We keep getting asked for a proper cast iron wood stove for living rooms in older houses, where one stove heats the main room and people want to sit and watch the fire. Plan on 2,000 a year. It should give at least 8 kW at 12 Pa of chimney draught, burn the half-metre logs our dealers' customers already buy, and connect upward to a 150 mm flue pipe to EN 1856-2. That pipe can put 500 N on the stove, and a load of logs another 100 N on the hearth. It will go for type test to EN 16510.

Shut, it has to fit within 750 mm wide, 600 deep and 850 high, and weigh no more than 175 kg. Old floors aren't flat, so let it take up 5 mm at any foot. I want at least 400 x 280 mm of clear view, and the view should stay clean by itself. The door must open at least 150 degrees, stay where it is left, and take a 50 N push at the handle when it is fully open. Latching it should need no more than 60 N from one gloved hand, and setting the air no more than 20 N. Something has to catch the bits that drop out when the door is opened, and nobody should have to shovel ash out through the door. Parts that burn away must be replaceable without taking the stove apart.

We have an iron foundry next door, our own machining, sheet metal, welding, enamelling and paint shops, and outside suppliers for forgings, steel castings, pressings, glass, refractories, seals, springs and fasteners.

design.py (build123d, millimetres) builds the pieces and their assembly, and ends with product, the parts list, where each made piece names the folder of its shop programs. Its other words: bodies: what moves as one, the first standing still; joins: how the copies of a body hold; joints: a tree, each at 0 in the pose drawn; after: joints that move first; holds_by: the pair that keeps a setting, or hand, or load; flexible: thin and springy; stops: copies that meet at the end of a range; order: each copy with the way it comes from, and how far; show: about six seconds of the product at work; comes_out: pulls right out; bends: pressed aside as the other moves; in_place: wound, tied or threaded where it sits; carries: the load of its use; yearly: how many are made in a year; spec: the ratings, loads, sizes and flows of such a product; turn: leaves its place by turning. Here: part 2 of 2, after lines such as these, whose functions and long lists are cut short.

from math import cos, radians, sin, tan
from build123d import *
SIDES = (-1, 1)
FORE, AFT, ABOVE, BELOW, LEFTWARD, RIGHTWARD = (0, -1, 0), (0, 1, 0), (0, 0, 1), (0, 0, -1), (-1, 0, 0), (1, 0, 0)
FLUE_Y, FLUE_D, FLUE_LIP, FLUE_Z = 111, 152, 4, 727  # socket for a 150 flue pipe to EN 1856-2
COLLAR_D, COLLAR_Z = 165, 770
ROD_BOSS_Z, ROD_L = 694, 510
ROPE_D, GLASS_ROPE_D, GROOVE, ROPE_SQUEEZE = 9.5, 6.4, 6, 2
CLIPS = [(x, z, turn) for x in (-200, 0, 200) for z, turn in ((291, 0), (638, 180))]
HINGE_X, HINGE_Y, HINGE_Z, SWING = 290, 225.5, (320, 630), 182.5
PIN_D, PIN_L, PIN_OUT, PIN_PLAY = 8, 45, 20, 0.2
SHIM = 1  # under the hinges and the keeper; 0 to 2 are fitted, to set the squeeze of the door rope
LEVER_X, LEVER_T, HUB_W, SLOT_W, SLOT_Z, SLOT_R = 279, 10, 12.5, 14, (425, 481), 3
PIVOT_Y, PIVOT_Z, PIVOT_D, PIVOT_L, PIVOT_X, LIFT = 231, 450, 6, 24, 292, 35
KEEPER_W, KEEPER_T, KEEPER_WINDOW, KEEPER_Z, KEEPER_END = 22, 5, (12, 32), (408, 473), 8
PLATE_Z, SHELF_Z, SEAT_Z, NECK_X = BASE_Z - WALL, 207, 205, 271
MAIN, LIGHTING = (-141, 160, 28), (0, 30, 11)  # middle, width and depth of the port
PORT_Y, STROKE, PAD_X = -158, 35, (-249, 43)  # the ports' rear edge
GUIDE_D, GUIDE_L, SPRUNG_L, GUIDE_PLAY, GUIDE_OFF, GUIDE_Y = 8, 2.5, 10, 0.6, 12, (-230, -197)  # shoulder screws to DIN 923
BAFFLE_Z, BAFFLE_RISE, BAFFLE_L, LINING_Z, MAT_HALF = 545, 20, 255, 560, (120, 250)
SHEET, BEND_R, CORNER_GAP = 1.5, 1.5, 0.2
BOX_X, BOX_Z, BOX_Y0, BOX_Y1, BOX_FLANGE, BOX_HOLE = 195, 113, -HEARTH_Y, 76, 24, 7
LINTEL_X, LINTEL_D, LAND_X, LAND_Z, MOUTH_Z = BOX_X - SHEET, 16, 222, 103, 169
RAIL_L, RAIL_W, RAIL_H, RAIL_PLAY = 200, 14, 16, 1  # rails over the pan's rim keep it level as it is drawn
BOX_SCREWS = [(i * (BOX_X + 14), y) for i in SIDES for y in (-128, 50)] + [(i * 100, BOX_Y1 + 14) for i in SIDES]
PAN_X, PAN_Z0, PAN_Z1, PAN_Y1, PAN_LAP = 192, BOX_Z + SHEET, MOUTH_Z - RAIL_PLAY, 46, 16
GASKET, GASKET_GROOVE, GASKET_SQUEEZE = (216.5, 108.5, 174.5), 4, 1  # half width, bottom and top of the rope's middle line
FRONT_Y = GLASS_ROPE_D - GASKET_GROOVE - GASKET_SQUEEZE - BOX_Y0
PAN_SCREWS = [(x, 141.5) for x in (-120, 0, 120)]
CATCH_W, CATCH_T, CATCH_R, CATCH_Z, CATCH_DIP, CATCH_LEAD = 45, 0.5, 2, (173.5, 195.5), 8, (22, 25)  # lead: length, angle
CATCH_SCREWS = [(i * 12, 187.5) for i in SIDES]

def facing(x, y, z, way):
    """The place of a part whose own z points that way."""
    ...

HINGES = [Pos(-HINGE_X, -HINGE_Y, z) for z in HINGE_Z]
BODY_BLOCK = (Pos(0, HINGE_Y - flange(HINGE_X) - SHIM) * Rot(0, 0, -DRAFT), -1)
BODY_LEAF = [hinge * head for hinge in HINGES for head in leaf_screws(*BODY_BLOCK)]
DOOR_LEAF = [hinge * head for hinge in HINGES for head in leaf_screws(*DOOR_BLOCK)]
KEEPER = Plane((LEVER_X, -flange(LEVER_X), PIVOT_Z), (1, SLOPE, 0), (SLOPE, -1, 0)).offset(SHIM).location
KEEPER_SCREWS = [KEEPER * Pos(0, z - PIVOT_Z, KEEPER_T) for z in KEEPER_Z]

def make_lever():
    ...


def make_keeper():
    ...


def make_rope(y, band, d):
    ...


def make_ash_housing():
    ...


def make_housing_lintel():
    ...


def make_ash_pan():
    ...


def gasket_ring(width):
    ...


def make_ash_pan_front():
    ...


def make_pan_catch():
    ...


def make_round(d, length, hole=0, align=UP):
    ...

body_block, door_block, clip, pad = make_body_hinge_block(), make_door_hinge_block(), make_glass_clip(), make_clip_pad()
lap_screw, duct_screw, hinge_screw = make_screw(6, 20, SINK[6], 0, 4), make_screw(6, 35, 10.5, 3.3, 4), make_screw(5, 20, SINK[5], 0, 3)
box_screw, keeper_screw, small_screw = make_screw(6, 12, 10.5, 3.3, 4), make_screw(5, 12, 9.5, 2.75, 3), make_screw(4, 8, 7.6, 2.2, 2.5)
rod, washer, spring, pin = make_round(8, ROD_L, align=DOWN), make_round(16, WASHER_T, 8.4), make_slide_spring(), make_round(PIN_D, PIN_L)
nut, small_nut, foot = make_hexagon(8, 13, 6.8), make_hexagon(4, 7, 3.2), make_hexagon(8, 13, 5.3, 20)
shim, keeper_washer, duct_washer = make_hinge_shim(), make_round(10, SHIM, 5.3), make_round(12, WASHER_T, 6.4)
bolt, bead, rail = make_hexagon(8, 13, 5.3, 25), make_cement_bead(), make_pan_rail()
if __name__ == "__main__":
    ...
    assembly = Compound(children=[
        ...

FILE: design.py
        *[hinge * BODY_BLOCK[0] * Rot(-90, 0, 0) * shim for hinge in HINGES],  # Hinge shim
        *[hinge * body_block for hinge in HINGES],  # Body hinge block
        *[hinge * door_block for hinge in HINGES],  # Door hinge block
        *[hinge * Pos(0, 0, PIN_OUT - PIN_L) * pin for hinge in HINGES],  # Hinge pin
        *[head * hinge_screw for head in BODY_LEAF + DOOR_LEAF],  # Hinge screw

        Pos(LEVER_X, -PIVOT_Y, PIVOT_Z) * make_lever(),  # Lever-1
        facing(PIVOT_X, -PIVOT_Y, PIVOT_Z, LEFTWARD) * make_round(PIVOT_D, PIVOT_L),  # Lever pin-1
        *[head * Pos(0, 0, -KEEPER_T - SHIM) * keeper_washer for head in KEEPER_SCREWS],  # Keeper washer
        KEEPER * make_keeper(),  # Keeper-1
        *[head * keeper_screw for head in KEEPER_SCREWS],  # Keeper screw
        Location() * make_ash_housing(),  # Ash housing-1
        Pos(0, BOX_Y0, SEAT_Z) * make_housing_lintel(),  # Housing lintel-1
        *[Location((i * LINTEL_X, BOX_Y0 + SHEET + RAIL_L / 2, MOUTH_Z), (0, 0, 90 - 90 * i)) * rail for i in SIDES],  # Pan rail
        *[facing(x, y, SEAT_Z - SHEET, BELOW) * box_screw for x, y in BOX_SCREWS],  # Housing screw
        Location() * make_pan_catch(),  # Pan catch-1
        *[facing(x, BOX_Y1 - SHEET - CATCH_T, z, FORE) * small_screw for x, z in CATCH_SCREWS],  # Catch screw
        *[facing(x, BOX_Y1, z, AFT) * small_nut for x, z in CATCH_SCREWS],  # Catch nut
        Location() * make_ash_pan(),  # Ash pan-1
        Location() * make_ash_pan_front(),  # Ash pan front-1
        Location() * make_rope(FRONT_Y + GASKET_GROOVE, gasket_ring(GLASS_ROPE_D), GLASS_ROPE_D),  # Drawer gasket-1
        *[facing(x, BOX_Y0 + SHEET, z, AFT) * small_screw for x, z in PAN_SCREWS],  # Pan screw
    ])


def copies(name, last, first=1):
    return [f"{name}-{k}" for k in range(first, last + 1)]


def put(names, way, travel):
    return {"put": [names] if isinstance(names, str) else names, "from": list(way), "travel": travel}


def made(name, material, finish):
    return {"folder": name.lower().replace(" ", "_"), "material": material, "finish": finish}


STOVE_PAINT = "#3c3d40 paint"  # silicone, 600 C
HINGE = {"at": list(HINGES[0].position), "axis": BELOW}
PIVOT = {"at": [LEVER_X, -PIVOT_Y, PIVOT_Z], "axis": [-1, 0, 0]}
VERMICULITE = {"material": "vermiculite", "finish": "#c9b58f"}
BRAID = {"material": "ceramic fibre felt", "finish": "#b9b9b4"}
FIBRE = {"material": "glass fibre felt", "finish": "#b9b9b4"}
GROOVED = {"material": "free-cutting steel 11SMnPb30", "finish": "steel"}  # the grooves, which stand 0.25 proud and grip, are left off

product = {
    "name": "Wood-burning cast iron stove",
    "yearly": 2000,
    "pieces": {
        **{n: made(n, "cast iron", STOVE_PAINT) for n in ("Base", "Side", "Front frame", "Back plate", "Top plate", "Air manifold", "Ember guard", "Grate", "Door", "Ash pan front")},
        **{n: made(n, "steel DC01", STOVE_PAINT) for n in ("Ash housing", "Housing lintel", "Pan rail", "Ash pan")},
        **{n: made(n, "cast steel", "blackened steel") for n in ("Body hinge block", "Door hinge block", "Lever")},
        **{n: made(n, "stainless steel 304", "stainless steel") for n in ("Main air slide", "Lighting slide", "Slide spring", "Glass clip", "Hinge shim")},
        "Keeper": made("Keeper", "structural steel S355", "blackened steel"),
        "Baffle angle": made("Baffle angle", "stainless steel 304", "stainless steel"),
        "Lighting tube": made("Lighting tube", "mild steel S235", STOVE_PAINT),
        "Pan catch": {**made("Pan catch", "stainless spring steel 301", "stainless steel"), "flexible": True},
        "Pane": {"bought": "ceramic glass 4 mm, cut to size, edges ground", "material": "glass", "finish": "clear", "grams": 1600},
        "Door rope": {"bought": "braided ceramic fibre rope 9.5", **BRAID, "grams": 90},
        "Glass rope": {"bought": "braided ceramic fibre rope 6.4", **BRAID, "grams": 40},
        "Clip pad": {"bought": "self-adhesive glass fibre tape 16 x 1.5", **FIBRE, "grams": 0.1},
        "Edge tape": {"bought": "self-adhesive glass fibre tape 4 x 3", **FIBRE, "grams": 6},
        "Drawer gasket": {"bought": "braided ceramic fibre rope 6.4", **BRAID, "grams": 25},
        "Cement bead": {"bought": "black fire cement 1250 C, from a cartridge", "material": "fire cement", "finish": "#2a2a2a", "grams": 22},
        "Side mat": {"bought": "glass fibre mat 20, cut to size", **FIBRE, "grams": 200},
        "Rear mat": {"bought": "glass fibre mat 25, cut to size", **FIBRE, "grams": 550},
        "Side liner": {"bought": "vermiculite board 25, cut to size", **VERMICULITE, "grams": 1950},
        "Rear liner": {"bought": "vermiculite board 25, cut to size", **VERMICULITE, "grams": 3400},
        "Baffle": {"bought": "vermiculite board 25, cut to size", **VERMICULITE, "grams": 2500},
        **{n: {"bought": f"DIN 923 shoulder screw M6 x {shoulder}", "material": "stainless steel 304", "finish": "stainless steel", "grams": grams,
               "threads": [{"male": True, "d": 6, "pitch": 1, "from": [0, 0, -shoulder], "to": [0, 0, -shoulder - 9]}]}
           for n, shoulder, grams in (("Guide screw", GUIDE_L, 6), ("Spring screw", SPRUNG_L, 9))},
        "Hinge pin": {"bought": f"ISO 8745 half-length taper grooved pin {PIN_D} x {PIN_L}", **GROOVED, "grams": 18},
        "Lever pin": {"bought": f"ISO 8745 half-length taper grooved pin {PIVOT_D} x {PIVOT_L}", **GROOVED, "grams": 5},
        "Tie rod": {"bought": f"ROD M8x{ROD_L}", "finish": "blackened steel"},  # in the flue gas, so not zinc plated; it only keeps the top down, and its nut is nipped up to 4 N m
        # the rod nuts and the screws of base, manifold, hinges, keeper, slides and catch go in with high-temperature thread lock
        **{n: {"bought": size} for n, size in {
            "Body screw": "ISO10642 M6x20", "Manifold screw": "ISO7380 M6x35", "Hinge screw": "ISO10642 M5x20",
            "Housing screw": "ISO7380 M6x12", "Keeper screw": "ISO7380 M5x12", "Clip screw": "ISO7380 M4x8",
            "Catch screw": "ISO7380 M4x8", "Pan screw": "ISO7380 M4x8", "Catch nut": "ISO4032 M4",
            "Rod washer": "ISO7089 M8", "Rod nut": "ISO4032 M8", "Levelling screw": "ISO4017 M8x20",
            "Slide washer": "ISO7089 M8", "Keeper washer": "ISO7089 M5", "Manifold washer": "ISO7089 M6",
            "Base bolt": "ISO4017 M8x25", "Base washer": "ISO7089 M8"}.items()},
    },
    "bodies": {
        "body": ["Base-1"],
        "door": ["Door-1", "Door rope-1", "Glass rope-1", "Pane-1", "Edge tape-1", "Lever pin-1", *copies("Clip pad", len(CLIPS)), *copies("Glass clip", len(CLIPS)),
                 *copies("Clip screw", len(CLIPS)), *copies("Door hinge block", 2), *copies("Hinge screw", 8, 5)],
        "lever": ["Lever-1"],
        "main slide": ["Main air slide-1"],
        "lighting slide": ["Lighting slide-1"],
        "drawer": ["Ash pan-1", "Ash pan front-1", "Drawer gasket-1", *copies("Pan screw", 3)],
    },
    "joins": [
        *[[f"Hinge pin-{k}", f"Body hinge block-{k}", "press"] for k in (1, 2)],
        ["Lever pin-1", "Door-1", "press"],
        ["Housing lintel-1", "Ash housing-1", "weld"],  # TIG, stitched round the outside
        *[[n, "Ash housing-1", "weld"] for n in copies("Pan rail", 2)],  # four spot welds each
        *[[n, "Door-1", "glue"] for n in ("Door rope-1", "Glass rope-1")],  # silicate rope cement, 1100 C
        ["Drawer gasket-1", "Ash pan front-1", "glue"],  # silicate rope cement
        # the tapes' adhesive holds them for fitting; on the door it bakes out, and their squeeze then holds them
        ["Edge tape-1", "Pane-1", "glue"],
        *[[pad, clip, "glue"] for pad, clip in zip(copies("Clip pad", len(CLIPS)), copies("Glass clip", len(CLIPS)))],
        # fire cement holds the tube; it also fills the top's channel and seals the seams of body, manifold and ash housing, where it is not drawn
        *[[n, "Base-1", "glue"] for n in ("Lighting tube-1", *copies("Cement bead", 2))],
        *[[n, "Top plate-1", "glue"] for n in copies("Cement bead", 4, 3)],
        *[[n, "Base-1", "rests"] for n in ("Grate-1", "Rear liner-1", *copies("Side liner", 2))],
        ["Ember guard-1", "Air manifold-1", "rests"],
        # the mats are also wedged between liner and casting
        ["Rear mat-1", "Base-1", "rests"],
        *[[f"Side mat-{k}", f"Side-{k}", "rests"] for k in (1, 2)],
        *[["Baffle-1", n, "rests"] for n in ("Rear liner-1", *copies("Side liner", 2))],
        ["Baffle angle-1", "Baffle-1", "rests"],
    ],

    "joints": [
        # open, the door can also be lifted off its pins
        {"name": "door", "type": "hinge", "on": "body", "moves": "door", **HINGE, "range": [0, SWING], "after": {"latch": LIFT}, "holds_by": "hand"},
        # the lever falls back to its rest by its weight; latched, its hook is on dead centre and held by friction on the keeper
        {"name": "latch", "type": "hinge", "on": "door", "moves": "lever", **PIVOT, "range": [0, LIFT], "holds_by": "hand"},
        {"name": "main air", "type": "slide", "on": "body", "moves": "main slide", "at": [MAIN[0], PORT_Y, SEAT_Z], "axis": FORE, "range": [0, STROKE],
         "holds_by": ["Slide washer-1", "Main air slide-1"]},
        {"name": "lighting air", "type": "slide", "on": "body", "moves": "lighting slide", "at": [LIGHTING[0], PORT_Y, SEAT_Z], "axis": FORE, "range": [0, STROKE],
         "holds_by": ["Slide washer-3", "Lighting slide-1"]},
        {"name": "ash", "type": "slide", "on": "body", "moves": "drawer", "at": [0, BOX_Y0, PAN_Z0], "axis": FORE, "range": [0, PAN_Y1 - BOX_Y0], "comes_out": True,
         "holds_by": ["Pan catch-1", "Ash pan-1"]},
    ],
    "stops": [
        {"joint": "door", "at": 0, "between": ["Door rope-1", "Front frame-1"]},
        {"joint": "door", "at": SWING, "between": ["Door-1", "Side-1"]},
        {"joint": "latch", "at": 0, "between": ["Lever-1", "Door-1"]},
        {"joint": "latch", "at": LIFT, "between": ["Lever-1", "Door-1"]},
        *[{"joint": "main air", "at": at, "between": ["Main air slide-1", "Guide screw-1"]} for at in (0, STROKE)],
        *[{"joint": "lighting air", "at": at, "between": ["Lighting slide-1", "Guide screw-2"]} for at in (0, STROKE)],
        {"joint": "ash", "at": 0, "between": ["Drawer gasket-1", "Housing lintel-1"]},
    ],
    "bends": [["Pan catch-1", "Ash pan-1"]],
    "order": [
        {"put": ["Base-1"]},  # upside down on the bench
        put(["Main air slide-1", "Lighting slide-1"], BELOW, 20),
        put(copies("Guide screw", 2), BELOW, 20),
        put(copies("Slide washer", 4), BELOW, 20),
        put(copies("Slide spring", 4), BELOW, 20),
        put(copies("Spring screw", 4), BELOW, 30),

        {"group": "housing", "steps": [{"put": ["Ash housing-1"]}, put(copies("Pan rail", 2), ABOVE, 45), put("Housing lintel-1", FORE, 25),
                                       put("Pan catch-1", ABOVE, 45), put(copies("Catch screw", 2), FORE, 15), put(copies("Catch nut", 2), AFT, 15)]},
        put("@housing", BELOW, 30),
        put(copies("Housing screw", 6), BELOW, 20),
        put("Lighting tube-1", ABOVE, 40),  # from here on the base lies upright on a jig, until the sides are bolted to it
        put(copies("Cement bead", 2), ABOVE, 30),
        {"group": "front", "steps": [{"put": ["Front frame-1"]}, put("Air manifold-1", AFT, 30),
                                     put(copies("Manifold washer", 4), FORE, 20), put(copies("Manifold screw", 4), FORE, 45)]},
        put("@front", ABOVE, 65),
        put("Back plate-1", ABOVE, 40),
        put("Side-1", LEFTWARD, 90),
        put("Side-2", RIGHTWARD, 90),
        put(copies("Base washer", 4), BELOW, 25),
        put(copies("Base bolt", 4), BELOW, 35),
        put(copies("Body screw", 4), FORE, 35),
        put(copies("Body screw", 8, 5), AFT, 35),
        put(copies("Levelling screw", 4), BELOW, 30),
        put(["Rear mat-1", *copies("Side mat", 2)], ABOVE, 500),
        put("Rear liner-1", ABOVE, 500),
        put(copies("Side liner", 2), ABOVE, 500),
        put("Grate-1", ABOVE, 480),
        put("Ember guard-1", (0, sin(radians(25)), cos(radians(25))), 510),
        {"group": "baffle", "steps": [{"put": ["Baffle-1"]}, put("Baffle angle-1", (0, -cos(radians(BAFFLE_RISE)), sin(radians(BAFFLE_RISE))), 65)]},
        put("@baffle", ABOVE, 180),
        put(copies("Cement bead", 4, 3), ABOVE, 20),
        {"group": "top", "steps": [{"put": ["Top plate-1"]}, put(copies("Tie rod", 4), BELOW, 25)]},
        put("@top", ABOVE, 520),
        put(copies("Rod washer", 4), BELOW, 25),
        put(copies("Rod nut", 4), BELOW, 25),
        put(copies("Keeper washer", 2), FORE, 20),
        put("Keeper-1", FORE, 20),
        put(copies("Keeper screw", 2), FORE, 20),
        {"group": "hinge 1", "steps": [{"put": ["Body hinge block-1"]}, put("Hinge pin-1", HINGE["axis"], 55)]},
        {"group": "hinge 2", "steps": [{"put": ["Body hinge block-2"]}, put("Hinge pin-2", HINGE["axis"], 55)]},
        put(copies("Hinge shim", 2), FORE, 20),
        put("@hinge 1", FORE, 25),
        put("@hinge 2", FORE, 25),
        put(copies("Hinge screw", 4), Plane(BODY_LEAF[0]).z_dir, 30),
        {"group": "pane", "steps": [{"put": ["Pane-1"]}, {"put": ["Edge tape-1"], "in_place": "wound"}]},
        {"group": "door", "steps": [{"put": ["Door-1"]}, put(["Door rope-1", "Glass rope-1"], AFT, 20), put("@pane", AFT, 20), put(copies("Clip pad", len(CLIPS)), AFT, 10),
                                    put(copies("Glass clip", len(CLIPS)), AFT, 10), put(copies("Clip screw", len(CLIPS)), AFT, 15),
                                    put(copies("Door hinge block", 2), AFT, 20), put(copies("Hinge screw", 8, 5), AFT, 30)]},
        {"put": ["@door"], "turn": {**HINGE, "angle": 90}, "path": [[0, 0, PIN_OUT + 1.5], [0, -40, 0]]},
        {"put": ["Lever-1"], "turn": {**PIVOT, "angle": LIFT}, "path": [[0, 0, 1.2], [0, -50, 0]]},
        put("Lever pin-1", RIGHTWARD, 35),
        {"group": "drawer", "steps": [{"put": ["Ash pan front-1"]}, put("Drawer gasket-1", AFT, 20), put("Ash pan-1", AFT, 20), put(copies("Pan screw", 3), AFT, 15)]},
        put("@drawer", FORE, 210),
    ],
    "show": [
        {"move": {"main air": STROKE, "lighting air": STROKE}, "seconds": 0.7},
        {"move": {"latch": LIFT}, "seconds": 0.5},
        {"move": {"door": 120}, "seconds": 1.3},
        {"move": {"ash": 120}, "seconds": 0.7},
        {"move": {"ash": 0}, "seconds": 0.6},
        {"move": {"door": 0}, "seconds": 1.3},
        {"move": {"latch": 0}, "seconds": 0.5},
        {"move": {"main air": STROKE / 2, "lighting air": 0}, "seconds": 0.6},
    ],
    "carries": [{"on": ["Top plate-1"], "newtons": 500}, {"on": ["Grate-1"], "newtons": 100}],  # the flue pipe, a load of logs
    "spec": {
        "size": [660, 545, 785], "grams": 157000, "watts": 9000,
        "hot": {"Top plate-1": 340, "Baffle angle-1": 700, "Grate-1": 500},
        "flows": [{"of": "air", "bar": 0.00012, "in": [x, PORT_Y - depth / 2, SEAT_Z - 4], "out": [0, FLUE_Y, COLLAR_Z - 5], "open": {joint: STROKE}, "shut": {joint: 0}, "bore": bore_d}
                  for joint, (x, _, depth), bore_d in (("main air", MAIN, 40), ("lighting air", LIGHTING, 18))],
    },
}
